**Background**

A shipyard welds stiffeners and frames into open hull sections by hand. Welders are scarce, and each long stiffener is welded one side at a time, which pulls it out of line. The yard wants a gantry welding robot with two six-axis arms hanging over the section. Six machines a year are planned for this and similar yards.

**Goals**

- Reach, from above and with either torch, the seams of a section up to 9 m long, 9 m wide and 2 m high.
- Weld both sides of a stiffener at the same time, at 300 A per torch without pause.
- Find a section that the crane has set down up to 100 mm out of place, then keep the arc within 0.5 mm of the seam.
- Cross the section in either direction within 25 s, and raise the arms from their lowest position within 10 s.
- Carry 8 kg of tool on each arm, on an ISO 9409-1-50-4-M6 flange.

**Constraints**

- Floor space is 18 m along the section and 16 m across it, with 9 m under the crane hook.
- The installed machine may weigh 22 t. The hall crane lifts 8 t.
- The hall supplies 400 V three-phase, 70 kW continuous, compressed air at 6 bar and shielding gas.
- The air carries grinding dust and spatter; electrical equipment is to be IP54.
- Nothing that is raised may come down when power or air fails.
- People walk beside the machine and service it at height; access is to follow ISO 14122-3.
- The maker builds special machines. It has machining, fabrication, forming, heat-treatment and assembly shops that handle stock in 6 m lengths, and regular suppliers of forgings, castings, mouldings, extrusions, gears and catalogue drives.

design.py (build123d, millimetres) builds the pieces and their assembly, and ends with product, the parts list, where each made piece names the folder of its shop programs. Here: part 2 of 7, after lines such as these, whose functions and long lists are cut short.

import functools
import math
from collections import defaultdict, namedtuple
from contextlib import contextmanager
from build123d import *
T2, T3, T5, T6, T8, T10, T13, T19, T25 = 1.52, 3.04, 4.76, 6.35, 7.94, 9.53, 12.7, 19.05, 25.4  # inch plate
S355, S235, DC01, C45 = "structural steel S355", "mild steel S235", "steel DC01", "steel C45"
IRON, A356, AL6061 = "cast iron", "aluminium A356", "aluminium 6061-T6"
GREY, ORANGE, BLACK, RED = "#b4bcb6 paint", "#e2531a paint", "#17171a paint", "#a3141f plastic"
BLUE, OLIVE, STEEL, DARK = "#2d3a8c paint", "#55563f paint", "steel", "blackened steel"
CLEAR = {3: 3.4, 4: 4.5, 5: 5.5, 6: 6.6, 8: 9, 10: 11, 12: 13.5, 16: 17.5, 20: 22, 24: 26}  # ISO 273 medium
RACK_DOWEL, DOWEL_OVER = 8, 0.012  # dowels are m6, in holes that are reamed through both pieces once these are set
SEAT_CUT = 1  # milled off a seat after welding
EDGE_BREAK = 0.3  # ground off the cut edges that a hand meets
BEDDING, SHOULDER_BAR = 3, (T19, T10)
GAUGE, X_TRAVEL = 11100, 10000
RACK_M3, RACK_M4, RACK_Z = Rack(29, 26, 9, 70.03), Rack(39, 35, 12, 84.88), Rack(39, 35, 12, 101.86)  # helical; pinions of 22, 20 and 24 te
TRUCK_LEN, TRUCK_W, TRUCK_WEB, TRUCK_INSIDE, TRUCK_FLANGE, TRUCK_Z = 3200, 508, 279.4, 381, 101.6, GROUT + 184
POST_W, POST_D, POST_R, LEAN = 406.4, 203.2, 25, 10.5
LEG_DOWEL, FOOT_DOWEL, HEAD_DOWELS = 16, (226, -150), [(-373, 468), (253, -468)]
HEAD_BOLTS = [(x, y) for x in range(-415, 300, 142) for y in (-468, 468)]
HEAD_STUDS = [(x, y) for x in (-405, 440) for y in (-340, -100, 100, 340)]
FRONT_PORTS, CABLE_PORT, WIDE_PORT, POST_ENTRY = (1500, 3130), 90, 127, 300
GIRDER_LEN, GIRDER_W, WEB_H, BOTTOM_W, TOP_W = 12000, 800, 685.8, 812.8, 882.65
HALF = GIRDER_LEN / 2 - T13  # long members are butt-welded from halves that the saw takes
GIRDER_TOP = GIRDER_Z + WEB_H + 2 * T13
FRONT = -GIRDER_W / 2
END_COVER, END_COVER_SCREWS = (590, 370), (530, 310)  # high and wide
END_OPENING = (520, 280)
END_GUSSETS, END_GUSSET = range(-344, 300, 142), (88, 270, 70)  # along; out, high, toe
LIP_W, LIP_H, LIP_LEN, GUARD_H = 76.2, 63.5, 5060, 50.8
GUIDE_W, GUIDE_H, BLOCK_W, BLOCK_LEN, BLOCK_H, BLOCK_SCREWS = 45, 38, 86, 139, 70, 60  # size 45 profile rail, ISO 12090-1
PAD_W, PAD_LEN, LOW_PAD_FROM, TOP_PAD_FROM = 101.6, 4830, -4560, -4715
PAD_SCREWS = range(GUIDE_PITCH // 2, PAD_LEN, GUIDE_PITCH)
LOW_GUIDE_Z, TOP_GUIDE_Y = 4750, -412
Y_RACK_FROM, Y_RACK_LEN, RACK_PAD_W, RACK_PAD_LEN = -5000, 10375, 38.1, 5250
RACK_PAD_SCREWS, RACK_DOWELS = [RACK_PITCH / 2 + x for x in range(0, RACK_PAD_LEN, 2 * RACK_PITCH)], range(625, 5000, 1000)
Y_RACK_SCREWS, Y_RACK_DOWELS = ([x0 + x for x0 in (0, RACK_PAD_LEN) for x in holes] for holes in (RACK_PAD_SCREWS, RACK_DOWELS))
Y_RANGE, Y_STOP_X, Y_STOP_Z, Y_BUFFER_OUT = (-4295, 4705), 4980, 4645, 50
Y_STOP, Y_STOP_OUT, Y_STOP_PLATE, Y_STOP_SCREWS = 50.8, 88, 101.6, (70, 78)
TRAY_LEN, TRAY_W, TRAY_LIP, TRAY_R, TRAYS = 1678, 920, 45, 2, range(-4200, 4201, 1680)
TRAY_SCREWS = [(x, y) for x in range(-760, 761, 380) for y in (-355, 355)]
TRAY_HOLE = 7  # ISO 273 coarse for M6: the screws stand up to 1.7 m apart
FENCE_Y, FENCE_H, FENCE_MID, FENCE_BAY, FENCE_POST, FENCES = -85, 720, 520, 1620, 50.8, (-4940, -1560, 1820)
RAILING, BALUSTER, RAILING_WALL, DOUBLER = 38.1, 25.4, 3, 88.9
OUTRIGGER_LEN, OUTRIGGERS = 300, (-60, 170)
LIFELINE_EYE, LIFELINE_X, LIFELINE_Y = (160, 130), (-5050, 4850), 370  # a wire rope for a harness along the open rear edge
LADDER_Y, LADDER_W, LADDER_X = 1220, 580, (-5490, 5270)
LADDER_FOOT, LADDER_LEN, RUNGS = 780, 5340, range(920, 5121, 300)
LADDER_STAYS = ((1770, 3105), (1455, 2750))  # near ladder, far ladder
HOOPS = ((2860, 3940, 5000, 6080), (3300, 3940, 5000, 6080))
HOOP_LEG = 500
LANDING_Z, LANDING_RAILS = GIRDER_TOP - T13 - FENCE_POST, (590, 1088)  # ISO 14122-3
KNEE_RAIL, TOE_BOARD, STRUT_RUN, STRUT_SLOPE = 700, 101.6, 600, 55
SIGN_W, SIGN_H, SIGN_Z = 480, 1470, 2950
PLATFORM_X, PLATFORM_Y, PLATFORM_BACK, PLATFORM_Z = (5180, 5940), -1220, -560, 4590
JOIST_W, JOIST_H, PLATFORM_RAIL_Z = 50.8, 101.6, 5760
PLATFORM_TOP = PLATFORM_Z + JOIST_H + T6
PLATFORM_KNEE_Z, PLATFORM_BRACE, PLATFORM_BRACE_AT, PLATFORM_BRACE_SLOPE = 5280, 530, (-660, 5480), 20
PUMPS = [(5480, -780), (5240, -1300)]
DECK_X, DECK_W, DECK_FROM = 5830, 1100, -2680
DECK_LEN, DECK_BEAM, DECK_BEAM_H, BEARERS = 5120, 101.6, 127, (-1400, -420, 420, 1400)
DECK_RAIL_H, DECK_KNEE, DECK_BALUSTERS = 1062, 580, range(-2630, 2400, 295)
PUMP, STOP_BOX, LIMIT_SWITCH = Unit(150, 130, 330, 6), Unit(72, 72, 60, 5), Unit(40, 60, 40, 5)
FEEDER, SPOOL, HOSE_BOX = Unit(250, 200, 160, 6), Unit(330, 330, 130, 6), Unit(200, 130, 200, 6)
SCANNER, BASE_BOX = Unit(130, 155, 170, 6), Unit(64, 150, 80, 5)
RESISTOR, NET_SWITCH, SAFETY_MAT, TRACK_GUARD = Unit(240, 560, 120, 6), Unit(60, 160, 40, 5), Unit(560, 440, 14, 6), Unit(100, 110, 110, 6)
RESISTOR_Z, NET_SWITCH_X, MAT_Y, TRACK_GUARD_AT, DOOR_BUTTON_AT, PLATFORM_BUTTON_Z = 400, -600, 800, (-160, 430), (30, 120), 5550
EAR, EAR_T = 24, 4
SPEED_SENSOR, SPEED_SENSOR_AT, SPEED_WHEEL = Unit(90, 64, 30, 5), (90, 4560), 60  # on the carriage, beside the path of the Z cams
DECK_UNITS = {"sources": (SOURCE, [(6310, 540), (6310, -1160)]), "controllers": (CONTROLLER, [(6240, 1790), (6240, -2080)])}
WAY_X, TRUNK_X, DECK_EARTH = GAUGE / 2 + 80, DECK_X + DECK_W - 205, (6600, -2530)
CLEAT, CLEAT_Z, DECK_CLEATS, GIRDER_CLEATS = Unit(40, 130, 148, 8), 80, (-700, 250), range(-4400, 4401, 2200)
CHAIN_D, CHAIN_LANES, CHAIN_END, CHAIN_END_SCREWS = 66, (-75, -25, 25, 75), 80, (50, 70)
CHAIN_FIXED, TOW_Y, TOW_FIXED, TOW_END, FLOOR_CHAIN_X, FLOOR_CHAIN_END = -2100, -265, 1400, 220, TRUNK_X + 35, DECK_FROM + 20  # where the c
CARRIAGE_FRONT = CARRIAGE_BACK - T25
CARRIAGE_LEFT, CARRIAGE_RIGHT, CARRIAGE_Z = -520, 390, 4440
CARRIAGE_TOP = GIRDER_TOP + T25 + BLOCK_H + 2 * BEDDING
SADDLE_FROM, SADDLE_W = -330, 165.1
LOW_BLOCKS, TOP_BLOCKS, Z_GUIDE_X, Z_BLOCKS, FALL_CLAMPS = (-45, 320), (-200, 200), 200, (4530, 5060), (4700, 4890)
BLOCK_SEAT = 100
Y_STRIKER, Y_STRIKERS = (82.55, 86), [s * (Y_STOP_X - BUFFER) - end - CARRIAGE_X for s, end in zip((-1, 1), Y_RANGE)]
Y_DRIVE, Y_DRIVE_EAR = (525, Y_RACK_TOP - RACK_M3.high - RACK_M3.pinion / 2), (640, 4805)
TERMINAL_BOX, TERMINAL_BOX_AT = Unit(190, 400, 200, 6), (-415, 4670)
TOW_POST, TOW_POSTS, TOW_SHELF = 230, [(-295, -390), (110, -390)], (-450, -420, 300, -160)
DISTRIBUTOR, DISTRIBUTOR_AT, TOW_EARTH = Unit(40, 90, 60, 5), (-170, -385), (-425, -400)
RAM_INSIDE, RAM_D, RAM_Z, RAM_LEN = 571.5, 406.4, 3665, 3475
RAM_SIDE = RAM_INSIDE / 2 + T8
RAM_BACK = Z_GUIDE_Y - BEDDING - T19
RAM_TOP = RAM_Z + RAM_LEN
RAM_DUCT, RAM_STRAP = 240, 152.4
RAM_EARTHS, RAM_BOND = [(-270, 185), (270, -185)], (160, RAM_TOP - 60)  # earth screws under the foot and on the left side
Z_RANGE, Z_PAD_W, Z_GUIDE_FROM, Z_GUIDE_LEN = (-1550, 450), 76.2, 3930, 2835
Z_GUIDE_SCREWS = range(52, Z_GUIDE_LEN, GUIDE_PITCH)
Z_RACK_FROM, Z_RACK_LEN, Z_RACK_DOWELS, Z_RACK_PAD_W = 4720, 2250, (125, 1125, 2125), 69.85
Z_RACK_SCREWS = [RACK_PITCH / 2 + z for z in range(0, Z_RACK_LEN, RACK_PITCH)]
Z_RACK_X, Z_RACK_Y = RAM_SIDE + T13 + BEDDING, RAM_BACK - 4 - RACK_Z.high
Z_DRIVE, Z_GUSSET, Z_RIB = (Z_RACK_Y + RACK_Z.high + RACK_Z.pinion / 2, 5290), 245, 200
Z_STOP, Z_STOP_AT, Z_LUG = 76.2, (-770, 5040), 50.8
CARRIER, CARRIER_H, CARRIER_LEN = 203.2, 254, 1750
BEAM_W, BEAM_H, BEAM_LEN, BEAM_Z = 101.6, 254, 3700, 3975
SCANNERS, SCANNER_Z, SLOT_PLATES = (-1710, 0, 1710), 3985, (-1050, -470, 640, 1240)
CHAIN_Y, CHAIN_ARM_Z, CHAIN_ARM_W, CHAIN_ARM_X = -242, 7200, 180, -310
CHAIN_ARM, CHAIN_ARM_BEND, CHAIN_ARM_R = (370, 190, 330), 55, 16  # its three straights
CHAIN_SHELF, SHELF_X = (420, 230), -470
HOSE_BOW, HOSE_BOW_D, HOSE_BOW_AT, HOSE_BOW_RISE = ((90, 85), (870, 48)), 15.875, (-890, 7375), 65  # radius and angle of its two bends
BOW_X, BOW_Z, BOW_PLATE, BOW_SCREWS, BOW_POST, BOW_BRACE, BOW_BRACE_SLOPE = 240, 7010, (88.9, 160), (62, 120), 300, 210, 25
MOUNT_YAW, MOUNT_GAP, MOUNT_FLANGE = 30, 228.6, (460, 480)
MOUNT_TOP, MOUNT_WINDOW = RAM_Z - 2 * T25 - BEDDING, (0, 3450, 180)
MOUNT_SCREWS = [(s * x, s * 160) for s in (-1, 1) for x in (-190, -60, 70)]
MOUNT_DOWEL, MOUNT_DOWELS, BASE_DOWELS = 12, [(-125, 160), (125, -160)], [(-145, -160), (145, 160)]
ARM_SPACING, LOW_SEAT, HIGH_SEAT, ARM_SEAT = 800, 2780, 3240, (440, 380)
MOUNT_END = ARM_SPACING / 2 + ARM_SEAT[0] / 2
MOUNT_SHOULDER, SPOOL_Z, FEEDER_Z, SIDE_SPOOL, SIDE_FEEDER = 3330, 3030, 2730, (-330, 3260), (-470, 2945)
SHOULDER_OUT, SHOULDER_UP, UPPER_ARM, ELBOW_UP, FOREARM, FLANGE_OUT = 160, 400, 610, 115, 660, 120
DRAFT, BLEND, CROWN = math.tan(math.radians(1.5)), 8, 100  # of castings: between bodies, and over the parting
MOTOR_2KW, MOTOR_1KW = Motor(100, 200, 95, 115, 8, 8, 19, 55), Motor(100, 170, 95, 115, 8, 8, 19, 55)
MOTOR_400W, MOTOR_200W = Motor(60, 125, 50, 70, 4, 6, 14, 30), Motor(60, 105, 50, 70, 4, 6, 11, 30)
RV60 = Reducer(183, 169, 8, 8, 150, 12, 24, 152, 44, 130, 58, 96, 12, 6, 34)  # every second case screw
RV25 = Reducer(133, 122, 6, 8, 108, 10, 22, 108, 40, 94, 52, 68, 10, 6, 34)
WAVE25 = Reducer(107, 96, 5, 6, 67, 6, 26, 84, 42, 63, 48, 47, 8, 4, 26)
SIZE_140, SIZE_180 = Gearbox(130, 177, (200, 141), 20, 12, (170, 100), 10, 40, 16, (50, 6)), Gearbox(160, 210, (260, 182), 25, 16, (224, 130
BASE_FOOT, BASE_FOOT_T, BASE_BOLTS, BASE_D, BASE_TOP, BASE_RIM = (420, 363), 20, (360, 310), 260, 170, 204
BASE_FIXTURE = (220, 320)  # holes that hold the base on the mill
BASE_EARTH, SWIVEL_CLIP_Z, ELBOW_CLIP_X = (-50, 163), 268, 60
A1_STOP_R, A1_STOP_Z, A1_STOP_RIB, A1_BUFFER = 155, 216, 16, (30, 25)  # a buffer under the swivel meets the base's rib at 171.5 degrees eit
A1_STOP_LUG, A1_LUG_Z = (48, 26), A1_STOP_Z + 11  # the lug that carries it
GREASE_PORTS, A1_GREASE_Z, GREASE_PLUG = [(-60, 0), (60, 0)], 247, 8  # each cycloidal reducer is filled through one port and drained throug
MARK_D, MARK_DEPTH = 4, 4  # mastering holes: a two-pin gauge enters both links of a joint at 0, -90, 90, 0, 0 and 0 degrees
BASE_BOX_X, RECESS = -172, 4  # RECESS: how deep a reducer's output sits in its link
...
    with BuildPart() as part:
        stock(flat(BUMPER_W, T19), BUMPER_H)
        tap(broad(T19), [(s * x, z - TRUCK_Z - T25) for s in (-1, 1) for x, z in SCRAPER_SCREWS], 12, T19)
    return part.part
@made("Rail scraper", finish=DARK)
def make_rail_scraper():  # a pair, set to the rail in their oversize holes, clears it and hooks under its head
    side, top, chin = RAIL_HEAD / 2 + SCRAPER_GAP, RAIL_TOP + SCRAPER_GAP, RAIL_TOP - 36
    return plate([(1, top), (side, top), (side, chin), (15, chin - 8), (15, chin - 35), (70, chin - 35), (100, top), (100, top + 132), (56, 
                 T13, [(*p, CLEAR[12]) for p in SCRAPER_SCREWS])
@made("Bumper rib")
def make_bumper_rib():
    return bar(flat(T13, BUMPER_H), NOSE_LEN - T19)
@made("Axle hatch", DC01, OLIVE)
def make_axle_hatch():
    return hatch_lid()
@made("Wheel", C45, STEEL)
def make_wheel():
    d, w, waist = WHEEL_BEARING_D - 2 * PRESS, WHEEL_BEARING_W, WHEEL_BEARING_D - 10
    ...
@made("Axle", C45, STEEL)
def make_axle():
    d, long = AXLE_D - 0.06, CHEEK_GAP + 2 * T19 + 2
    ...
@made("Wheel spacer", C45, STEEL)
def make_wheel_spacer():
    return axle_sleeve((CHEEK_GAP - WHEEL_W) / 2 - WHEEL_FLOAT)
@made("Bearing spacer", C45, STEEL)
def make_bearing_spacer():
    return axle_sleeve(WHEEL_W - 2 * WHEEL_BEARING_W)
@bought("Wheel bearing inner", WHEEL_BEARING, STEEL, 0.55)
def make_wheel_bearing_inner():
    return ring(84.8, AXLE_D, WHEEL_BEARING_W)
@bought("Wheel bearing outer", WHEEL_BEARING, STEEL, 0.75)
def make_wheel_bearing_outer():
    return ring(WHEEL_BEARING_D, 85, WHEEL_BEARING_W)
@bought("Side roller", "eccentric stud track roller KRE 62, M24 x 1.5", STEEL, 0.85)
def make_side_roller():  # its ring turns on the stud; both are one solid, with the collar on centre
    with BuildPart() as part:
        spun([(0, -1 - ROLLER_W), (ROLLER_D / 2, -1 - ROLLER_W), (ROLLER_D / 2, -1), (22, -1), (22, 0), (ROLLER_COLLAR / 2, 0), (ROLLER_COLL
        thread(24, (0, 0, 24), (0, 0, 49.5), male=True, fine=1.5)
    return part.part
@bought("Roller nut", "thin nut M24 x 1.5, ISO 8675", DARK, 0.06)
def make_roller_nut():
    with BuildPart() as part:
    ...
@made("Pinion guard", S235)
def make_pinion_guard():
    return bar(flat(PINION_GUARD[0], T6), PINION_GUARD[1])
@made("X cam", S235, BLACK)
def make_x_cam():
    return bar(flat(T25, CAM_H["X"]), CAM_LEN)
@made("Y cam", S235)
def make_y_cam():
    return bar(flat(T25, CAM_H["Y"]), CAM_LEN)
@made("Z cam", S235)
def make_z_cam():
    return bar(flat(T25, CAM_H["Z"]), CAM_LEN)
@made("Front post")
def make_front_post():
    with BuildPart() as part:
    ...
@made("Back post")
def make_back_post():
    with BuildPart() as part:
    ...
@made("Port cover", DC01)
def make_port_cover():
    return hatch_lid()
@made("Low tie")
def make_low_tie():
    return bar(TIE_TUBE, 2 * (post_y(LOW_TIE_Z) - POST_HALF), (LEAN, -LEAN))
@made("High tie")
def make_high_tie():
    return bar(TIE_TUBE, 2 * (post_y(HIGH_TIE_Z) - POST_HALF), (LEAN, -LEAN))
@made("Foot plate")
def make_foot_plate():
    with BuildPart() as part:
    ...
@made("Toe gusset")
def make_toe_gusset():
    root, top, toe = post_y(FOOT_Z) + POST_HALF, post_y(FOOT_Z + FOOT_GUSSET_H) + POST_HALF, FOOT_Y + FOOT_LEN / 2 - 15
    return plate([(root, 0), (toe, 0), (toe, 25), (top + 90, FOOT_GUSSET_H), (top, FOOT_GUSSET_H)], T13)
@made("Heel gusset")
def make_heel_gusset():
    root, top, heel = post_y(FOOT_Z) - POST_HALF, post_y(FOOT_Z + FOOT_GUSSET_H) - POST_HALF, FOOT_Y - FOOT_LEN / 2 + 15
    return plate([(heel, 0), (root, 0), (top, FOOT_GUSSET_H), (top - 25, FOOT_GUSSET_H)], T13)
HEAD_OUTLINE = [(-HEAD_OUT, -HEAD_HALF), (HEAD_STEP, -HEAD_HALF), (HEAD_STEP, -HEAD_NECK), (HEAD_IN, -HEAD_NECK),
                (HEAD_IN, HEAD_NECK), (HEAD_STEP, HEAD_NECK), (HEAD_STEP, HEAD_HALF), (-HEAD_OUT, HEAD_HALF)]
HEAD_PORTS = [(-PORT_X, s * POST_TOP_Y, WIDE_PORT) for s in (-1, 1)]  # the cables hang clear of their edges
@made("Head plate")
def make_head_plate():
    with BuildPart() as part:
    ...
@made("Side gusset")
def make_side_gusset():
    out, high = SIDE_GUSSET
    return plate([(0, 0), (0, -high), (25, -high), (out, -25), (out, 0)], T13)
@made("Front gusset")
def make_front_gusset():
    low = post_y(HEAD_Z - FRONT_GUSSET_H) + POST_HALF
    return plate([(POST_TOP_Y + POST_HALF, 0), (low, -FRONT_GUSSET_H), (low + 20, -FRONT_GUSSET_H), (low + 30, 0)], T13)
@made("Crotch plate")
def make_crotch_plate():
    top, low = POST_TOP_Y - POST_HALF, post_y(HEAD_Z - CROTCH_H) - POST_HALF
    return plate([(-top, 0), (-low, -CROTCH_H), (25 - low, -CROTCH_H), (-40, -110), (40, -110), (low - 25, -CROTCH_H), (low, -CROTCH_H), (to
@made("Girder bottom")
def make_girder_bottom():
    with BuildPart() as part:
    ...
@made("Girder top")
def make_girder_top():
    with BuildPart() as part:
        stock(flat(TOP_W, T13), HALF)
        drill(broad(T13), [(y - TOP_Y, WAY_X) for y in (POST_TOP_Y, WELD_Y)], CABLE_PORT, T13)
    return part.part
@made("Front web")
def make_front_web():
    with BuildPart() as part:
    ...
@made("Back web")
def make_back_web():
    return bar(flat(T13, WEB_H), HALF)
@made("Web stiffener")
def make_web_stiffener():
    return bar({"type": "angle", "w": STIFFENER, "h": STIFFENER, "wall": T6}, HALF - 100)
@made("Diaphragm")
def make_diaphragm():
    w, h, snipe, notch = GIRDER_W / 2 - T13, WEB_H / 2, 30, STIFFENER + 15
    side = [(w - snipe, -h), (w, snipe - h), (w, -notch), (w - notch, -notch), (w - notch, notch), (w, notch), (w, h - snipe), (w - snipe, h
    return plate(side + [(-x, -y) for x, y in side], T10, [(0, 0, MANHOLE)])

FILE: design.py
@made("Girder end")
def make_girder_end():
    with BuildPart() as part:
        blank(oblong(WEB_H + 2 * T13, BOTTOM_W), T13)
        with BuildSketch():
            SlotOverall(*END_OPENING)
        extrude(amount=T13, mode=Mode.SUBTRACT)
        break_edges(part, hollow=True)
        tap(above(T13), corners(*END_COVER_SCREWS), 8, T13)
    return part.part


@made("End cover", DC01)
def make_end_cover():
    with BuildPart() as part:
        blank(oblong(*END_COVER), T3, [(*p, CLEAR[8]) for p in corners(*END_COVER_SCREWS)])
        break_edges(part)
    return part.part


@made("End box face")
def make_end_box_face():
    return plate(span(-HALF, -WEB_H / 2, -LIP_LEN - 1, WEB_H / 2 - 1), T19)


@made("Girder seat")
def make_girder_seat():
    with BuildPart() as part:
        blank(HEAD_OUTLINE, T25, HEAD_PORTS)
        drill(above(T25), HEAD_BOLTS, CLEAR[24], T25)
        tap(above(T25), HEAD_STUDS, 20, T25)
        drill(above(T25), HEAD_DOWELS, LEG_DOWEL, T25, reamed=True)
    return part.part


@made("End gusset")
def make_end_gusset():
    out, high, toe = END_GUSSET
    return plate([(25, 0), (out, 0), (out, toe), (18, high), (0, high), (0, 25)], T13)


@made("Girder lip")
def make_girder_lip():
    return bar(tube(LIP_W, LIP_H, T6, 8), LIP_LEN)


@made("Guide guard")
def make_guide_guard():
    return bar(flat(T6, GUARD_H), HALF)


@made("Y guide pad")
def make_y_guide_pad():
    with BuildPart() as part:
        stock(flat(PAD_W, T25), PAD_LEN)
        tap(broad(T25), [(0, x) for x in PAD_SCREWS], 12, T25)
    return part.part


@made("Y guide shoulder")
def make_y_guide_shoulder():  # it takes the rail's side load
    return bar(flat(*SHOULDER_BAR), PAD_LEN)


@made("Y rack pad")
def make_y_rack_pad():
    row = RACK_PAD_W / 2 - BEDDING - RACK_M3.hole
    with BuildPart() as part:
        stock(flat(RACK_PAD_W, T13), RACK_PAD_LEN)
        tap(broad(T13), [(row, x) for x in RACK_PAD_SCREWS], 8, T13)
        drill(broad(T13), [(row, x) for x in RACK_DOWELS], RACK_DOWEL, T13, reamed=True)
    return part.part


@made("Y stop")
def make_y_stop():
    with BuildPart() as part:
        stock(flat(Y_STOP, Y_STOP), Y_STOP_OUT - T10)
        tap(broad(Y_STOP), [(0, Y_BUFFER_OUT - T10)], 12, 18, blind=True)
    return part.part


@made("Y stop plate")
def make_y_stop_plate():
    return plate(oblong(Y_STOP_PLATE, Y_STOP_PLATE), T10, [(*p, CLEAR[10]) for p in corners(*Y_STOP_SCREWS)])


@made("Y striker")
def make_y_striker():
    return bar(flat(T19, Y_STRIKER[0]), Y_STRIKER[1])


@made("Drip tray", DC01, "#93aaa0 paint")
def make_drip_tray():
    with BuildPart() as part:
        with BuildSketch(Plane.YZ):
            RectangleRounded(TRAY_W, 2 * TRAY_LIP, TRAY_R + T2, align=(Align.CENTER, Align.MIN))
            with Locations((0, T2)):
                RectangleRounded(TRAY_W - 2 * T2, 2 * TRAY_LIP, TRAY_R, align=(Align.CENTER, Align.MIN), mode=Mode.SUBTRACT)
            Rectangle(TRAY_W, 2 * TRAY_LIP, mode=Mode.INTERSECT)
        extrude(amount=TRAY_LEN / 2, both=True)
        (left, *_, right), lips = part.edges().group_by(Axis.X), part.edges().group_by(Axis.Z)[-1]
        chamfer([edge for edge in (*left, *right, *lips) if edge.length > 1.5 * T2], EDGE_BREAK)
        sink(above(T2), TRAY_SCREWS, TRAY_HOLE, T2)
    return part.part


GUIDE_SEAT = 21  # from a rail's foot to the floor of its counterbores
Y_GUIDE_SCREWS = [x0 + x for x0 in (0, PAD_LEN) for x in PAD_SCREWS]
Y_GUIDE, Z_GUIDE = "linear guide HGH45CA, rail butted to 9660, two blocks", "linear guide HGH45CA, rail 2835, two blocks"


def guide_section(grow=0.0):
    with BuildSketch(mode=Mode.PRIVATE) as section:
        Rectangle(GUIDE_W + 2 * grow, GUIDE_H + grow, align=(Align.CENTER, Align.MIN))
        with Locations((-GUIDE_W / 2, 21), (GUIDE_W / 2, 21)):
            Rectangle(10 - 2 * grow, 12 - 2 * grow, mode=Mode.SUBTRACT)
    return section.sketch


def guide_rail(length, screws):
    with BuildPart() as part:
        extrude(guide_section(), length)
        sink(broad(0), [(0, z) for z in screws], 14, GUIDE_SEAT)
        sink(broad(-2 * GUIDE_SEAT), [(0, z) for z in screws], 20, GUIDE_H)
    return part.part


def guide_block(gap=0.04):
    with BuildPart() as part:
        with Locations((0, BLOCK_H, 0)):
            Box(BLOCK_W, BLOCK_H - 9.5, BLOCK_LEN, align=(Align.CENTER, Align.MAX, Align.CENTER))
        extrude(guide_section(gap), BLOCK_LEN, both=True, mode=Mode.SUBTRACT)
        tap(face((0, BLOCK_H, 0), (0, 1, 0)), corners(BLOCK_SCREWS), 10, 18)
    return part.part


@bought("Y guide rail", Y_GUIDE, DARK, 100)
def make_y_guide_rail():
    return guide_rail(2 * PAD_LEN, Y_GUIDE_SCREWS)


@bought("Y guide block", Y_GUIDE, STEEL, 2.8)
def make_y_guide_block():
    return guide_block()


@bought("Y rack", Y_RACK_SET, DARK, 59)
def make_y_rack():
    return rack(RACK_M3, Y_RACK_LEN, Y_RACK_SCREWS, Y_RACK_DOWELS)


@resin("Y guide bedding", 3)
def make_y_guide_bedding():
    return bedding(GUIDE_W, 2 * PAD_LEN, [(0, z) for z in Y_GUIDE_SCREWS], 14, shouldered=True)


@resin("Y rack bedding", 1.5)
def make_y_rack_bedding():
    return bedding(RACK_M3.high, Y_RACK_LEN, [(RACK_M3.high / 2 - RACK_M3.hole, z) for z in Y_RACK_SCREWS + Y_RACK_DOWELS], CLEAR[8])


# ================================================================ fence, ladders, platform, deck
@made("Railing foot", S235)
def make_railing_foot():
    return bar(flat(DOUBLER, T6), DOUBLER)


@made("Fence post", S235)
def make_fence_post():
    return bar(STAY_TUBE, FENCE_H - T6)


@made("Fence rail", S235)
def make_fence_rail():
    return bar(BALUSTER_TUBE, FENCE_BAY - FENCE_POST)


@made("Fence stub", S235)
def make_fence_stub():
    return bar(BALUSTER_TUBE, FENCE_MID - BALUSTER / 2 - T6)


@made("Lifeline eye")
def make_lifeline_eye():
    long, high = LIFELINE_EYE
    return plate([(-long / 2, 0), (long / 2, 0), (30, high), (-30, high)], T13, [(0, high - 30, 22)])


@made("Outrigger", S235)
def make_outrigger():
    return bar(STAY_TUBE, OUTRIGGER_LEN)


@made("Outrigger bar", S235)
def make_outrigger_bar():
    return bar(STAY_TUBE, OUTRIGGERS[1] - OUTRIGGERS[0] - FENCE_POST)


@made("Ladder stile", S235)
def make_ladder_stile():
    return bar(RAILING_TUBE, LADDER_LEN)


@made("Ladder rung", S235, "#a9a64e paint")
def make_ladder_rung():
    return bar({"type": "tube", "d": 31.75, "wall": RAILING_WALL}, LADDER_W - RAILING)


@made("Ladder crossbar", S235)
def make_ladder_crossbar():
    return bar(STAY_TUBE, LADDER_W + RAILING)


STAY_END = LADDER_Y - RAILING / 2 - FENCE_POST


def ladder_stay(z):
    return bar(STAY_TUBE, STAY_END - post_y(z) - POST_HALF, (-LEAN, 0))


@made("Near low stay", S235)
def make_near_low_stay():
    return ladder_stay(LADDER_STAYS[0][0])


@made("Near high stay", S235)
def make_near_high_stay():
    return ladder_stay(LADDER_STAYS[0][1])


@made("Far low stay", S235)
def make_far_low_stay():
    return ladder_stay(LADDER_STAYS[1][0])


@made("Far high stay", S235)
def make_far_high_stay():
    return ladder_stay(LADDER_STAYS[1][1])


@made("Landing joist", S235)
def make_landing_joist():
    return bar(STAY_TUBE, STAY_END - GIRDER_W / 2 - T6)


@made("Landing", S235)
def make_landing():
    half = (LADDER_W + FENCE_POST) / 2 + 10
    with BuildPart() as part:
        blank(span(-half, BOTTOM_W / 2 + 15, half, STAY_END - 15), T5)
        break_edges(part)
        tap(above(T5), ears(SAFETY_MAT, (0, MAT_Y), 90), SAFETY_MAT.screw, T5)
    return part.part


@made("Landing post", S235)
def make_landing_post():
    return bar(RAILING_TUBE, LANDING_RAILS[-1] + BALUSTER)


@made("Landing strut", S235)
def make_landing_strut():
    return bar(RAILING_TUBE, STRUT_RUN / math.cos(math.radians(STRUT_SLOPE)), (STRUT_SLOPE, STRUT_SLOPE - 90))


@made("Knee rail", S235)
def make_knee_rail():
    return bar(BALUSTER_TUBE, KNEE_RAIL)


@made("Toe board", S235)
def make_toe_board():
    return bar(flat(T5, TOE_BOARD), KNEE_RAIL)


@made("Platform brace", S235)
def make_platform_brace():
    return bar(BALUSTER_TUBE, PLATFORM_BRACE)


@made("Button plate", S235)
def make_button_plate():
    with BuildPart() as part:
        blank(oblong(STOP_BOX.x + 4, STOP_BOX.y + 2 * EAR + 4), T6)
        tap(above(T6), ears(STOP_BOX), STOP_BOX.screw, T6)
    return part.part


HOOP_R = (LADDER_W + RAILING + T5) / 2


@made("Cage hoop", S235)
def make_cage_hoop():
    with BuildPart() as part:
        with BuildSketch():
            SlotCenterToCenter(2 * HOOP_LEG, 2 * HOOP_R + T5, rotation=90)
            SlotCenterToCenter(2 * HOOP_LEG, 2 * HOOP_R - T5, rotation=90, mode=Mode.SUBTRACT)
            split(bisect_by=Plane.XZ, keep=Keep.BOTTOM)
        extrude(amount=RAILING / 2, both=True)
    return part.part


@made("Near cage strip", S235)
def make_near_cage_strip():
    return bar(flat(RAILING, T5), HOOPS[0][-1] - HOOPS[0][0] + RAILING)


@made("Far cage strip", S235)
def make_far_cage_strip():
    return bar(flat(RAILING, T5), HOOPS[1][-1] - HOOPS[1][0] + RAILING)


@made("Sign", DC01, "#37377f paint")
def make_sign():
    with BuildPart() as part:
        blank(span(0, 0, SIGN_W, SIGN_H), T2)
        break_edges(part)
    return part.part


@made("Platform joist", S235)
def make_platform_joist():
    return bar(JOIST_TUBE, FRONT - PLATFORM_Y)


@made("Platform trimmer", S235)
def make_platform_trimmer():
    return bar(JOIST_TUBE, PLATFORM_X[1] - PLATFORM_X[0] - JOIST_W)


@made("Platform floor", S235)
def make_platform_floor():
    x0, x1, shelf = PLATFORM_X[0] - 35, PLATFORM_X[1] + 35, PUMPS[1][1] - 100
    with BuildPart() as part:
        blank([(x0, shelf), (x0 + 190, shelf), (x0 + 190, PLATFORM_Y - 10), (x1, PLATFORM_Y - 10), (x1, PLATFORM_BACK), (x0, PLATFORM_BACK)], T6)
        break_edges(part)
        tap(above(T6), [p for pump in PUMPS for p in ears(PUMP, pump)], PUMP.screw, T6)
    return part.part


@made("Platform post", S235)
def make_platform_post():
    return bar(RAILING_TUBE, PLATFORM_RAIL_Z - PLATFORM_TOP)


@made("Platform baluster", S235)
def make_platform_baluster():
    return bar(BALUSTER_TUBE, PLATFORM_RAIL_Z - PLATFORM_TOP)


@made("Girder baluster", S235)
def make_girder_baluster():
    return bar(BALUSTER_TUBE, PLATFORM_RAIL_Z - GIRDER_TOP - T6)


@made("Front handrail", S235)
def make_front_handrail():
    return bar(RAILING_TUBE, PLATFORM_X[1] - PLATFORM_X[0])


@made("End handrail", S235)
def make_end_handrail():
    return bar(RAILING_TUBE, GIRDER_W / 2 - PLATFORM_Y)


@made("Deck bearer")
def make_deck_bearer():
    with BuildPart() as part:
        stock(tube(DECK_BEAM, 2 * DECK_BEAM, T6), DECK_X + DECK_W - GAUGE / 2 - TRUCK_INSIDE / 2 - T13)
        break_edges(part, hollow=True)
    return part.part


@made("Deck beam")
def make_deck_beam():
    with BuildPart() as part:
        stock(tube(DECK_BEAM, DECK_BEAM_H, T6), DECK_LEN)
        break_edges(part, hollow=True)
    return part.part


DECK_SEAMS = (DECK_FROM, -750, 1050, DECK_FROM + DECK_LEN)


def deck_sheet(k):
    y0, y1 = DECK_SEAMS[k] + 1, DECK_SEAMS[k + 1] - 1
    with BuildPart() as part:
        blank(span(0, y0, DECK_W, y1), T10)
        break_edges(part)
        screws = [p for unit, spots in DECK_UNITS.values() for spot in spots for p in ears(unit, spot)] + [p for y in DECK_CLEATS for p in ears(CLEAT, (TRUNK_X, y), 90)]
        tap(above(T10), [(x - DECK_X, y) for x, y in [*screws, DECK_EARTH] if y0 < y < y1], 8, T10)
        if k == 0:
            tap(above(T10), yawed(corners(*CHAIN_END_SCREWS), 90, (FLOOR_CHAIN_X - DECK_X, FLOOR_CHAIN_END + CHAIN_END / 2)), 6, T10)
    return part.part


@made("Front deck sheet", S235)
def make_front_deck_sheet():
    return deck_sheet(0)


@made("Middle deck sheet", S235)
def make_middle_deck_sheet():
    return deck_sheet(1)


@made("Back deck sheet", S235)
def make_back_deck_sheet():
    return deck_sheet(2)


@made("Deck baluster", S235)
def make_deck_baluster():
    return bar(BALUSTER_TUBE, DECK_RAIL_H - T6)


@made("Deck handrail", S235)
def make_deck_handrail():
    return bar(RAILING_TUBE, DECK_LEN)


@made("Deck toe board", S235)
def make_deck_toe_board():
    return bar(flat(T5, TOE_BOARD), DECK_LEN)


# ================================================================ carriage
Y_BLOCK_SPOTS = [(x, LOW_GUIDE_Z) for x in LOW_BLOCKS]
Z_BLOCK_SPOTS, Z_CLAMPS = ([(s * Z_GUIDE_X, z) for s in (-1, 1) for z in heights] for heights in (Z_BLOCKS, FALL_CLAMPS))
Y_SWITCH, Z_SWITCH = (-455, 4835), (0, 4620)


@made("Carriage plate")
def make_carriage_plate():
    (a, b, _, d), (tip, low) = span(CARRIAGE_LEFT, CARRIAGE_Z, CARRIAGE_RIGHT, CARRIAGE_TOP), Y_DRIVE_EAR
    with BuildPart() as part:
        blank([a, b, (CARRIAGE_RIGHT, low), (tip, low), (tip, CARRIAGE_TOP), d], T25, [gearbox_window(SIZE_140, Y_DRIVE)])
        with BuildSketch(above(T25)):  # seats of the Z blocks and clamps
            with Locations(*[(s * Z_GUIDE_X, CARRIAGE_Z) for s in (-1, 1)]):
                Rectangle(BLOCK_SEAT, CARRIAGE_TOP - CARRIAGE_Z, align=(Align.CENTER, Align.MIN))
        extrude(amount=-SEAT_CUT, mode=Mode.SUBTRACT)
        with BuildSketch():  # seat of the low Y blocks
            with Locations((CARRIAGE_LEFT, LOW_GUIDE_Z)):
                Rectangle(CARRIAGE_RIGHT - CARRIAGE_LEFT, BLOCK_SEAT, align=(Align.MIN, Align.CENTER))
        extrude(amount=SEAT_CUT, mode=Mode.SUBTRACT)
        drill(above(T25), [p for spot in [*Y_BLOCK_SPOTS, *Z_BLOCK_SPOTS, *Z_CLAMPS] for p in corners(BLOCK_SCREWS, centre=spot)], CLEAR[10], T25)
        gearbox_holes(SIZE_140, Y_DRIVE, 0)
        tap(above(T25), ears(LIMIT_SWITCH, Y_SWITCH, 90) + ears(LIMIT_SWITCH, Z_SWITCH), LIMIT_SWITCH.screw, T25)
        tap(above(T25), ears(TERMINAL_BOX, TERMINAL_BOX_AT), TERMINAL_BOX.screw, T25)
        tap(above(T25), ears(SPEED_SENSOR, SPEED_SENSOR_AT), SPEED_SENSOR.screw, T25)
    return part.part


SADDLE_Y = CARRIAGE_FRONT + SADDLE_W / 2
SADDLE_SCREWS = [p for x in TOP_BLOCKS for p in corners(BLOCK_SCREWS, centre=(x, TOP_GUIDE_Y))]


@made("Carriage saddle")
def make_carriage_saddle():
    with BuildPart() as part:
        stock(flat(SADDLE_W, T25), CARRIAGE_RIGHT - SADDLE_FROM)
        drill(broad(T25), [(y - SADDLE_Y, x - SADDLE_FROM) for x, y in SADDLE_SCREWS], CLEAR[10], T25)
    return part.part


@resin("Saddle bedding", 0.065)
def make_saddle_bedding():  # it sets with the carriage on its low blocks, and so takes up the saddle's weld pull
    return bedding(BLOCK_W, BLOCK_LEN, corners(BLOCK_SCREWS, centre=(0, BLOCK_LEN / 2)), CLEAR[10])


@made("Tow post", S235)
def make_tow_post():
    return bar(STAY_TUBE, TOW_POST)


@made("Tow shelf", S235)
def make_tow_shelf():
    with BuildPart() as part:
        blank(span(*TOW_SHELF), T6)
        break_edges(part)
        tap(above(T6), ears(DISTRIBUTOR, DISTRIBUTOR_AT, 90), DISTRIBUTOR.screw, T6)
        tap(above(T6), [TOW_EARTH], 6, T6)
        tap(above(T6), corners(*CHAIN_END_SCREWS, (TOW_END - CHAIN_END / 2, TOW_Y)), 6, T6)
    return part.part


Z_STOP_SCREWS = [(Z_STOP_AT[0] + s * 24, Z_STOP_AT[1]) for s in (-1, 1)]


@made("Z drive plate")
def make_z_drive_plate():
    (y, z), heel, top = Z_DRIVE, 4860, Z_DRIVE[1] + SIZE_180.flange[0] / 2 + 10
    with BuildPart() as part:
        blank([(y - 40, heel), (CARRIAGE_FRONT, heel), (CARRIAGE_FRONT, CARRIAGE_TOP), (y + 128, CARRIAGE_TOP), (y + 128, top), (y - 100, top), (y - 255, z - 160), (y - 255, heel + 120)],
              T25, [gearbox_window(SIZE_180, Z_DRIVE)])
        gearbox_holes(SIZE_180, Z_DRIVE, 90)
        drill(above(T25), Z_STOP_SCREWS, CLEAR[16], T25)
    return part.part


def gusset(leg):
    return plate([(15, 0), (leg, 0), (leg, 20), (20, leg), (0, leg), (0, 15)], T19)


@made("Z drive gusset")
def make_z_drive_gusset():  # upright, from the saddle to the top of the Z drive plate
    return gusset(Z_GUSSET)


@made("Z drive rib")
def make_z_drive_rib():  # level, under the Z gearbox
    return gusset(Z_RIB)

@made("Z stop")
def make_z_stop():
    with BuildPart() as part:
        stock(flat(Z_STOP + T13, Z_STOP / 2), Z_STOP)
        tap(broad(Z_STOP / 2), [(0, Z_STOP - 26)], 12, Z_STOP / 2)
        tap(below(), [(y - Z_STOP_AT[0], 0) for y, _ in Z_STOP_SCREWS], 16, 25, blind=True)
    return part.part


@bought("Z guide block", Z_GUIDE, STEEL, 2.8)
def make_z_guide_block():
    return guide_block()


@bought("Fall clamp", "spring-applied rail clamp, size 45, 9.2 kN on a greased rail, released by air at 6 bar", DARK, 3.2)
def make_fall_clamp():  # the four hold 2.3 times the ram's weight; drawn released, in the sizes of a guide block
    return guide_block(0.2)


# ================================================================ ram and scanner beam
BRACKET_SCREWS = corners(100, 80, (0, RAM_TOP - 80))


@made("Ram left side")
def make_ram_left_side():
    with BuildPart() as part:
        stock(flat(T8, RAM_D), RAM_LEN)
        tap(Plane.YZ.offset(T8 / 2), [(y, z - RAM_Z) for y, z in BRACKET_SCREWS], 8, T8)
        tap(Plane.YZ.offset(T8 / 2), [(RAM_BOND[0], RAM_BOND[1] - RAM_Z)], 6, T8)
        drill(Plane.YZ.offset(T8 / 2), [(40, RAM_LEN - 310)], 90, T8)
        drill(Plane.YZ.offset(T8 / 2), [(90, RAM_LEN - 450 - 420 * k) for k in range(5)], 12, T8)
    return part.part


@made("Ram right side")
def make_ram_right_side():
    return bar(flat(T8, RAM_D), RAM_LEN)


@made("Ram back")
def make_ram_back():
    return bar(flat(RAM_INSIDE, T8), RAM_LEN)


@made("Ram front")
def make_ram_front():
    with BuildPart() as part:
        stock(flat(RAM_INSIDE, T8), RAM_LEN)
        drill(broad(T8), [(0, CARRIER_H / 2)], 60, T8)  # scanner leads
        tap(broad(T8), corners(*BOW_SCREWS, (BOW_X, BOW_Z - RAM_Z)), 8, T8)
    return part.part


@made("Ram strap")
def make_ram_strap():
    return bar(flat(RAM_STRAP, T6), RAM_LEN - CARRIER_H - 30)


@made("Ram bulkhead")
def make_ram_bulkhead():
    return plate(oblong(RAM_INSIDE, RAM_D - 2 * T8), T6, [(0, 0, RAM_DUCT)])


@made("Ram cap")
def make_ram_cap():
    with BuildPart() as part:
        blank(oblong(2 * RAM_SIDE, RAM_D), T10, [(0, 0, WIDE_PORT)])
        break_edges(part)
    return part.part


@made("Ram foot")
def make_ram_foot():
    with BuildPart() as part:
        blank(oblong(2 * RAM_SIDE, RAM_D), T25, [(0, 0, MOUNT_GAP - 30)])
        tap(above(T25), yawed(MOUNT_SCREWS, MOUNT_YAW), 16, T25)
        drill(above(T25), yawed(MOUNT_DOWELS, MOUNT_YAW), MOUNT_DOWEL, T25, reamed=True)
        tap(above(T25), RAM_EARTHS, 8, T25)
    return part.part


@made("Z guide pad")
def make_z_guide_pad():
    with BuildPart() as part:
        stock(flat(Z_PAD_W, T19), Z_GUIDE_LEN)
        tap(broad(T19), [(0, z) for z in Z_GUIDE_SCREWS], 12, T19)
    return part.part


@made("Z rack pad")
def make_z_rack_pad():
    row = Z_RACK_Y + RACK_Z.hole - RAM_BACK + Z_RACK_PAD_W / 2
    with BuildPart() as part:
        stock(flat(Z_RACK_PAD_W, T13), Z_RACK_LEN)
        tap(broad(T13), [(row, z) for z in Z_RACK_SCREWS], 8, T13)
        drill(broad(T13), [(row, z) for z in Z_RACK_DOWELS], RACK_DOWEL, T13, reamed=True)
    return part.part


@made("Z rack shoulder")
def make_z_rack_shoulder():  # it takes the teeth's separating force
    return bar(flat(*SHOULDER_BAR), Z_RACK_LEN)


@made("Z lug")
def make_z_lug():
    return bar(tube(Z_STOP, Z_LUG, T10, 12), 85)


@bought("Z guide rail", Z_GUIDE, DARK, 29.5)
def make_z_guide_rail():
    return guide_rail(Z_GUIDE_LEN, Z_GUIDE_SCREWS)


@bought("Z rack", Z_RACK_SET, DARK, 23)
def make_z_rack():
    return rack(RACK_Z, Z_RACK_LEN, Z_RACK_SCREWS, Z_RACK_DOWELS)


@resin("Z guide bedding", 0.7)
def make_z_guide_bedding():
    return bedding(GUIDE_W, Z_GUIDE_LEN, [(0, z) for z in Z_GUIDE_SCREWS], 14)


@resin("Z rack bedding", 0.55)
def make_z_rack_bedding():
    return bedding(RACK_Z.high, Z_RACK_LEN, [(RACK_Z.hole - RACK_Z.high / 2, z) for z in (*Z_RACK_SCREWS, *Z_RACK_DOWELS)], CLEAR[8], shouldered=True)


@made("Beam carrier")
def make_beam_carrier():
    with BuildPart() as part:
        stock(tube(CARRIER, CARRIER_H, T5), CARRIER_LEN)
        break_edges(part, hollow=True)
        drill(Plane.YZ.offset(CARRIER / 2), [(0, CARRIER_LEN / 2)], 60, T5)  # scanner leads
        tap(face((0, CARRIER_H / 2, CARRIER_LEN / 2 + NET_SWITCH_X), (0, 1, 0)), ears(NET_SWITCH), NET_SWITCH.screw, T5)
    return part.part


@made("Scanner beam")
def make_scanner_beam():
    with BuildPart() as part:
        stock(tube(BEAM_H, BEAM_W, T6), BEAM_LEN)
        spots = [(BEAM_Z - SCANNER_Z, BEAM_LEN / 2 + x) for x in SCANNERS]
        tap(broad(BEAM_W), [p for spot in spots for p in ears(SCANNER, spot)], SCANNER.screw, T6)
    return part.part


@made("Beam cap")
def make_beam_cap():
    return plate(oblong(BEAM_W + 10, BEAM_H + 10), T5)


SLOT_PLATE, SLOT_LEN, SLOT_W, SLOT_PITCH = (400, 220), 330, 14, 165


@made("Slot plate")
def make_slot_plate():  # the slots lie in plates on the beam
    with BuildPart() as part:
        blank(oblong(*SLOT_PLATE), T5)
        with BuildSketch():
            with GridLocations(0, SLOT_PITCH, 1, 2):
                SlotOverall(SLOT_LEN, SLOT_W)
        extrude(amount=T5, mode=Mode.SUBTRACT)
        break_edges(part, hollow=True)
    return part.part


@made("Chain bracket")
def make_chain_bracket():
    with BuildPart() as part:
        blank([(-75, RAM_TOP - 145), (75, RAM_TOP - 145), (75, RAM_TOP), (150, CHAIN_ARM_Z), (-150, CHAIN_ARM_Z), (-75, RAM_TOP)], T13)
        drill(above(T13), BRACKET_SCREWS, CLEAR[8], T13)
    return part.part


@made("Chain bracket rib")
def make_chain_bracket_rib():
    return plate([(0, 0), (0, -180), (15, -180), (85, -15), (85, 0)], T10)


def chain_arm_path():
    """The middle of the strip's thickness as (along, up), with sharp corners."""
    a = math.radians(CHAIN_ARM_BEND)
    back = (CHAIN_ARM_R + T10 / 2) * math.tan(a / 2)
    first, slope = CHAIN_ARM[0] + back, CHAIN_ARM[1] + 2 * back
    knee = (first + slope * math.cos(a), T10 / 2 + slope * math.sin(a))
    return [(0, T10 / 2), (first, T10 / 2), knee, (knee[0] + back + CHAIN_ARM[2], knee[1])]


@made("Chain arm")
def make_chain_arm():
    with BuildPart() as part:
        with BuildLine(Plane.XZ) as path:
            FilletPolyline(*chain_arm_path(), radius=CHAIN_ARM_R + T10 / 2)
        with BuildSketch(Plane.YZ):
            Rectangle(CHAIN_ARM_W, T10, align=(Align.CENTER, Align.MIN))
        sweep(path=path.line)
        break_edges(part, Axis.Y)
    return part.part


@made("Chain shelf", S235)
def make_chain_shelf():
    with BuildPart() as part:
        blank(oblong(*CHAIN_SHELF), T6)
        break_edges(part)
        tap(above(T6), corners(*CHAIN_END_SCREWS, ((CHAIN_SHELF[0] - CHAIN_END) / 2, 0)), 6, T6)
    return part.part


@made("Bow plate", S235)
def make_bow_plate():
    return plate(oblong(*BOW_PLATE), T6, [(*p, CLEAR[8]) for p in corners(*BOW_SCREWS)])


@made("Bow post", S235)
def make_bow_post():
    return bar(BALUSTER_TUBE, BOW_POST, (0, BOW_BRACE_SLOPE))


@made("Bow brace", S235)
def make_bow_brace():
    return bar(BALUSTER_TUBE, BOW_BRACE)


@made("Hose bow", S235)
def make_hose_bow():
    with BuildPart() as part:
        with BuildLine() as path:
            hook = JernArc((0, 0), (0, 1), *HOSE_BOW[0])
            JernArc(hook @ 1, hook % 1, *HOSE_BOW[1])
        with BuildSketch(Plane.XZ):
            Circle(HOSE_BOW_D / 2)
            Circle(HOSE_BOW_D / 2 - RAILING_WALL, mode=Mode.SUBTRACT)
        sweep(path=path.line)
    return part.part


# ================================================================ twin mount
@made("Mount flange", finish=BLACK)
def make_mount_flange():
    with BuildPart() as part:
        blank(oblong(*MOUNT_FLANGE), T25, [(0, 0, MOUNT_GAP - 30)])
        drill(above(T25), MOUNT_SCREWS, CLEAR[16], T25)
        drill(above(T25), MOUNT_DOWELS, MOUNT_DOWEL, T25, reamed=True)
    return part.part


@resin("Mount bedding", 0.85)
def make_mount_bedding():
    with BuildPart() as part:
        with BuildSketch():
            Rectangle(*MOUNT_FLANGE)
            Rectangle(2 * RAM_SIDE, RAM_D, rotation=-MOUNT_YAW, mode=Mode.INTERSECT)
            Circle(MOUNT_GAP / 2, mode=Mode.SUBTRACT)
        extrude(amount=BEDDING)
        sink(above(BEDDING), MOUNT_SCREWS + MOUNT_DOWELS, CLEAR[16], BEDDING)
    return part.part


@made("Mount side", finish=BLACK)
def make_mount_side():
    low, high, top, inner = LOW_SEAT + T25 - SEAT_CUT, HIGH_SEAT + T25 - SEAT_CUT, MOUNT_FLANGE[0] / 2 - 15, MOUNT_END - ARM_SEAT[0]
    with BuildPart() as part:
        blank([(-MOUNT_END, low), (-inner, low), (20, high), (MOUNT_END, high), (MOUNT_END, high + 70), (top, MOUNT_TOP), (-top, MOUNT_TOP),
               (-MOUNT_END, MOUNT_SHOULDER)], T13, [MOUNT_WINDOW])
        break_edges(part)
        tap(above(T13), ears(SPOOL, SIDE_SPOOL, 90) + ears(FEEDER, SIDE_FEEDER, 90), 6, T13)
    return part.part


@made("Mount face", finish=BLACK)
def make_mount_face():
    wide, narrow = ARM_SEAT[1] / 2 + 10, MOUNT_GAP / 2 + 25
    half = [(narrow, FEEDER_Z - 60), (wide, SPOOL_Z - 60), (wide, SPOOL_Z + 60), (narrow, MOUNT_SHOULDER)]
    with BuildPart() as part:
        blank(half + [(-x, z) for x, z in half[::-1]], T10)
        break_edges(part)
        tap(above(T10), ears(SPOOL, (0, SPOOL_Z), 90) + ears(FEEDER, (0, FEEDER_Z), 90), 6, T10)
    return part.part


MOUNT_WEB_LEN = 300


@made("Mount web", finish=BLACK)
def make_mount_web():
    return bar(flat(T10, MOUNT_GAP), MOUNT_WEB_LEN)


@made("Arm seat", finish=BLACK)
def make_arm_seat():
    with BuildPart() as part:
        blank(oblong(*ARM_SEAT), T25, [(0, 0, 160)])
        split(bisect_by=above(T25 - SEAT_CUT), keep=Keep.BOTTOM)  # the face that the arm stands on
        drill(above(T25), corners(*BASE_BOLTS), CLEAR[16], T25)
        drill(above(T25), BASE_DOWELS, MOUNT_DOWEL, T25, reamed=True)
    return part.part


# ================================================================ arm castings
def barrel(r):
    """A joint's barrel about z, drafted both ways from z = 0, with a boss for the motor."""
    back = MOTOR_Y + 6
    return [(0, MOTOR_Y), (70, MOTOR_Y), (71, back, 3), (r + back * DRAFT, back, (r - 74) * 0.7), (r, 0, CROWN), (r - SKIRT_Y * DRAFT, SKIRT_Y), (0, SKIRT_Y)]


def gear_room(r, size, seat_y):
    throat, floor = size.spigot / 2 - 4, MOTOR_Y + 22
    return [(0, floor), (r - 12, floor, 8), (r - 12, seat_y - 24, 6), (throat, seat_y - 24), (throat, seat_y), (0, seat_y)]


def across(x, y, z, way=1):
    return face((x, y, z), (0, way, 0))


def motor_seat(plane, face_d, motor, wall):
    seat(plane, face_d, (motor.pilot, wall))
    tap(plane, circle(motor.pcd, 4), motor.screw, motor.screw + 6, blind=True)


def reducer_seat(plane, face_d, size, depth):
    seat(plane, face_d, (size.d + 3, depth), (size.spigot, depth + size.back + 1))
    tap(plane.offset(-depth), circle(size.pcd, size.count), size.screw, size.screw + 8, blind=True)


def mastering_hole(origin, out):
    plane = face(origin, out)
    sink(plane.offset(1), [(0, 0)], MARK_D, MARK_DEPTH + 1)
    with Locations(plane.offset(-MARK_DEPTH)):
        Cone(0, MARK_D / 2, 0.3 * MARK_D, align=DOWN, mode=Mode.SUBTRACT)
    OPEN[-1].holes.append(Drilled(plane.origin, -plane.z_dir, MARK_D, MARK_DEPTH, 0, 0, False))


def ovals(sections):
    """Lofts through (plane, half width, half height)."""
    loft([Face(Wire(Edge.make_ellipse(a, b, plane))) for plane, a, b in sections])


@functools.cache
def base_skin():
    with BuildPart() as part:
        with BuildSketch():
            RectangleRounded(*BASE_FOOT, 30)
        extrude(amount=BASE_FOOT_T, taper=2)
        spun([(0, BASE_FOOT_T - 5), (BASE_D / 2 + 10, BASE_FOOT_T - 5), (BASE_D / 2, BASE_FOOT_T + 10, 15), (SWIVEL_R + 8, BASE_TOP - 30, 200), (SWIVEL_R + 5, BASE_RIM, 3),
              (SWIVEL_R - 5, BASE_RIM, 3), (SWIVEL_R - 7, BASE_TOP - 3, 4), (76, BASE_TOP - 3, 2), (75, BASE_TOP), (0, BASE_TOP)])
        fillet(part.edges(Select.NEW), BLEND)
        with BuildSketch(above(BASE_RIM - 3)):
            with Locations((0, SWIVEL_R + 1)):
                RectangleRounded(A1_STOP_RIB, A1_STOP_R + 14 - SWIVEL_R, 3, align=(Align.CENTER, Align.MIN))
        extrude(amount=BASE_RIM - BASE_FOOT_T, dir=(0, 0, -1), taper=-2)
    return part.part


@functools.cache
def base_room():
    with BuildPart() as part:
        spun([(0, 0), (BASE_D / 2 - 9, 0), (SWIVEL_R - 7, BASE_TOP - LINK_FLOOR, 12), (0, BASE_TOP - LINK_FLOOR)])
    return part.part


@made("Arm base", IRON, BLACK)
def make_arm_base():
    skin, room = base_skin(), base_room()
    with BuildPart() as part:
        add(skin)
        add(room, mode=Mode.SUBTRACT)
        seat(below(), BASE_FOOT)
        tap(below(), corners(*BASE_BOLTS), 16, BASE_FOOT_T)
        tap(below(), [(BASE_EARTH[0], -BASE_EARTH[1])], 8, BASE_FOOT_T)
        drill(below(), corners(*BASE_FIXTURE), CLEAR[6], BASE_FOOT_T)
        drill(below(), [(x, -y) for x, y in BASE_DOWELS], MOUNT_DOWEL + 0.03, BASE_FOOT_T, reamed=True)
        mastering_hole((-SWIVEL_R - 5.5, 0, BASE_RIM - 10), (-1, 0, 0))
        tap(below(), ears(BASE_BOX, (BASE_BOX_X, 0)), BASE_BOX.screw, BASE_FOOT_T)
        seat(above(BASE_TOP), 150, (RV60.out, RECESS))
        drill(above(BASE_TOP - RECESS), circle(RV60.out_pcd, RV60.out_count), CLEAR[RV60.out_screw], LINK_FLOOR - RECESS)
    return part.part


@functools.cache
def swivel_skin():
    with BuildPart() as part:
        spun([(0, SKIRT_Z), (SWIVEL_R, SKIRT_Z), (SWIVEL_R, DRUM_TOP, 12), (0, DRUM_TOP + 10)])
        spun(barrel(SWIVEL_R), across(SHOULDER_OUT, 0, SHOULDER_UP))
        ovals([(Plane((60, 0, SKIRT_Z + 8)), 38, 34), (Plane((134, 0, DRUM_TOP + 5)), 72, 46), (Plane((SHOULDER_OUT, 0, SHOULDER_UP - 15)), 95, 42)])
        fillet(part.edges(Select.NEW), BLEND)
        with BuildSketch(across(0, -A1_STOP_R - 20, A1_LUG_Z)):
            RectangleRounded(*A1_STOP_LUG, 4)
        extrude(amount=A1_STOP_R + 30 - SWIVEL_R, taper=-2)
    return part.part

@functools.cache
def motor_way():
    """Where the A1 motor passes through the swivel."""
    with BuildPart() as part:
        spun([(0, A1_SEAT + A1_PLATE_T - 5), (76, A1_SEAT + A1_PLATE_T - 5), (76, DRUM_TOP + 40), (0, DRUM_TOP + 50)])
        for s in (-1, 1):
            split(bisect_by=Plane((57, 0, 0), z_dir=(1, s * DRAFT, 0)), keep=Keep.BOTTOM)
    return part.part


@functools.cache
def swivel_room():
    way = motor_way()
    with BuildPart() as part:
        add(way)
        spun(gear_room(SWIVEL_R, RV60, A2_SEAT), across(SHOULDER_OUT, 0, SHOULDER_UP))
        ovals([(Plane((143, 0, DRUM_TOP + 8)), 42, 24), (Plane((SHOULDER_OUT - 4, 0, SHOULDER_UP - 40)), 66, 26)])
    return part.part


SWIVEL_CLIP, ELBOW_CLIP = face((-SWIVEL_R, 0, SWIVEL_CLIP_Z), (-1, 0, 0), (0, 0, 1)), face((ELBOW_CLIP_X, 6 - A4_R, ELBOW_UP), (0, -1, 0))
A1_GREASE_PORTS = [face((x * SWIVEL_R, y * SWIVEL_R, A1_GREASE_Z), (x, y, 0)) for x, y in ((-1, 0), (0, 1))]
A1_STOP, MARK_Y = face((0, -A1_STOP_R, A1_STOP_Z), (0, 0, -1)), SKIRT_Y - 8


@made("Swivel", IRON, ORANGE)
def make_swivel():
    skin, room, floor = swivel_skin(), swivel_room(), A1_SEAT + A1_PLATE_T
    with BuildPart() as part:
        add(skin)
        add(room, mode=Mode.SUBTRACT)
        seat(below(SKIRT_Z), 2 * SWIVEL_R, (RV60.d, floor - SKIRT_Z))
        tap(below(floor), circle(RV60.pcd, RV60.count), RV60.screw, 15, blind=True)
        reducer_seat(across(SHOULDER_OUT, SKIRT_Y, SHOULDER_UP), 2 * (SWIVEL_R - SKIRT_Y * DRAFT), RV60, SKIRT_Y - A2_SEAT)
        motor_seat(across(SHOULDER_OUT, MOTOR_Y, SHOULDER_UP, -1), 140, MOTOR_2KW, 26)
        tap(across(SHOULDER_OUT, MOTOR_Y, SHOULDER_UP, -1), GREASE_PORTS, GREASE_PLUG, 23)
        for port in A1_GREASE_PORTS:
            tap(port, [(0, 0)], GREASE_PLUG, SWIVEL_R + 1 - RV60.d / 2)
        seat(A1_STOP.offset(4), 0, (36, 4))
        tap(A1_STOP, [(0, 0)], 16, 26)
        mastering_hole((-SWIVEL_R, 0, SKIRT_Z + 8), (-1, 0, 0))
        mastering_hole((SHOULDER_OUT + SWIVEL_R - MARK_Y * DRAFT, MARK_Y, SHOULDER_UP), (1, 0, 0))
        tap(SWIVEL_CLIP, [(0, 0)], 6, 30)
    return part.part


def shank(wall):
    ovals([(face((x, 0, LINK_T / 2), (1, 0, 0)), a - wall, b - wall) for x, a, b in SHANK])


@functools.cache
def upper_arm_skin():
    with BuildPart() as part:
        for hub in (SHOULDER_HUB, ELBOW_HUB):
            r, boss, edge = hub.d / 2, hub.cap / 2, hub.d / 2 - LINK_T / 2 * DRAFT
            spun([(0, 0), (boss, 0), (boss + 1, 3, 2), (edge, 3, 4), (r, LINK_T / 2, CROWN), (edge, LINK_T - 3, 14), (boss + 1, LINK_T - 3, 2), (boss, LINK_T), (0, LINK_T)], Plane((hub.x, 0, 0), (0, 1, 0)))
        shank(0)
        fillet(part.edges(Select.NEW), BLEND)
    return part.part


@functools.cache
def upper_arm_room():
    with BuildPart() as part:
        shank(LINK_WALL)
        for hub in (SHOULDER_HUB, ELBOW_HUB):
            r = hub.d / 2 - 11
            disc(hub.cap, 0, LINK_T, (hub.x, 0), Mode.SUBTRACT)
            spun([(0, LINK_FLOOR + 2), (r, LINK_FLOOR + 2, 5), (r, LINK_T - 16, 5), (0, LINK_T - 16)], Plane((hub.x, 0, 0), (0, 1, 0)))
    return part.part


@made("Upper arm", IRON, ORANGE)
def make_upper_arm():
    skin, room = upper_arm_skin(), upper_arm_room()
    with BuildPart() as part:
        add(skin)
        add(room, mode=Mode.SUBTRACT)
        for side in (above(LINK_T), below()):
            drill(side, SHANK_HOLES, CLEAR[6], LINK_T / 4)
        for spot in SHANK_CLIPS:
            tap(Plane(spot), [(0, 0)], 6, 12)
        for hub in (SHOULDER_HUB, ELBOW_HUB):
            size, inner, outer = hub.reducer, face((hub.x, 0, 0), (0, 0, -1)), Plane((hub.x, 0, LINK_T))
            seat(inner, hub.cap, (size.out, RECESS))
            seat(outer, hub.cap, (hub.mouth, LINK_T - LINK_FLOOR))
            drill(inner.offset(-RECESS), circle(size.out_pcd, size.out_count), CLEAR[size.out_screw], LINK_FLOOR - RECESS)
            tap(outer, circle((hub.cap + hub.mouth) / 2, 4), 4, 9, blind=True)
        for hub, s in ((SHOULDER_HUB, 1), (ELBOW_HUB, -1)):
            mastering_hole((hub.x, s * (hub.d / 2 - 0.8), 14), (0, s, 0))
    return part.part


def along_forearm(x, way=1):
    return face((x, 0, ELBOW_UP), (way, 0, 0))


@functools.cache
def elbow_skin():
    with BuildPart() as part:
        spun(barrel(ELBOW_R), across(0, 0, 0))
        spun([(0, A4_MOTOR_X), (46, A4_MOTOR_X), (A4_R - 6, A4_MOTOR_X + 25, 30), (A4_R - 6, 90, 200), (A4_R, 150, 200), (A4_R, A4_RIM), (0, A4_RIM)], along_forearm(0))
        fillet(part.edges(Select.NEW), BLEND)
        disc(PAD_D, ELBOW_UP, PAD_Z, (PAD_X, 0))
        fillet(part.edges(Select.NEW), BLEND)
    return part.part


@functools.cache
def elbow_room():
    with BuildPart() as part:
        spun(gear_room(ELBOW_R, RV25, A3_SEAT), across(0, 0, 0))
        sink(along_forearm(100), [(0, 0)], 2 * (A4_R - 8), 200)
        spun([(0, A4_MOTOR_X + 16), (A4_R - 17, A4_MOTOR_X + 16, 12), (A4_R - 14, A4_SEAT - 18, 8), (30, A4_SEAT - 18), (30, A4_SEAT), (0, A4_SEAT)], along_forearm(0))
    return part.part


@made("Elbow housing", A356, ORANGE)
def make_elbow_housing():
    skin, room = elbow_skin(), elbow_room()
    with BuildPart() as part:
        add(skin)
        add(room, mode=Mode.SUBTRACT)
        reducer_seat(across(0, SKIRT_Y, 0), 2 * (ELBOW_R - SKIRT_Y * DRAFT), RV25, SKIRT_Y - A3_SEAT)
        motor_seat(across(0, MOTOR_Y, 0, -1), 140, MOTOR_1KW, 26)
        reducer_seat(along_forearm(A4_RIM), 2 * A4_R, WAVE25, A4_RIM - A4_SEAT)
        motor_seat(along_forearm(A4_MOTOR_X, -1), 92, MOTOR_400W, 20)
        seat(Plane((PAD_X, 0, PAD_Z)), PAD_D)
        tap(Plane((PAD_X, 0, PAD_Z)), corners(PAD_SQUARE), 6, 12, blind=True)
        tap(ELBOW_CLIP, [(0, 0)], 6, 12)
        tap(across(0, MOTOR_Y, 0, -1), GREASE_PORTS, GREASE_PLUG, 23)
        mastering_hole((MARK_Y * DRAFT - ELBOW_R, MARK_Y, 0), (-1, 0, 0))
        mastering_hole((A4_RIM - 8, 0, ELBOW_UP - A4_R), (0, 0, -1))
    return part.part


WRIST_REAR = TUBE_TO - FOREARM
WRIST_LOBE = -BELT_SPAN - 17  # the centre of the housing's round rear end
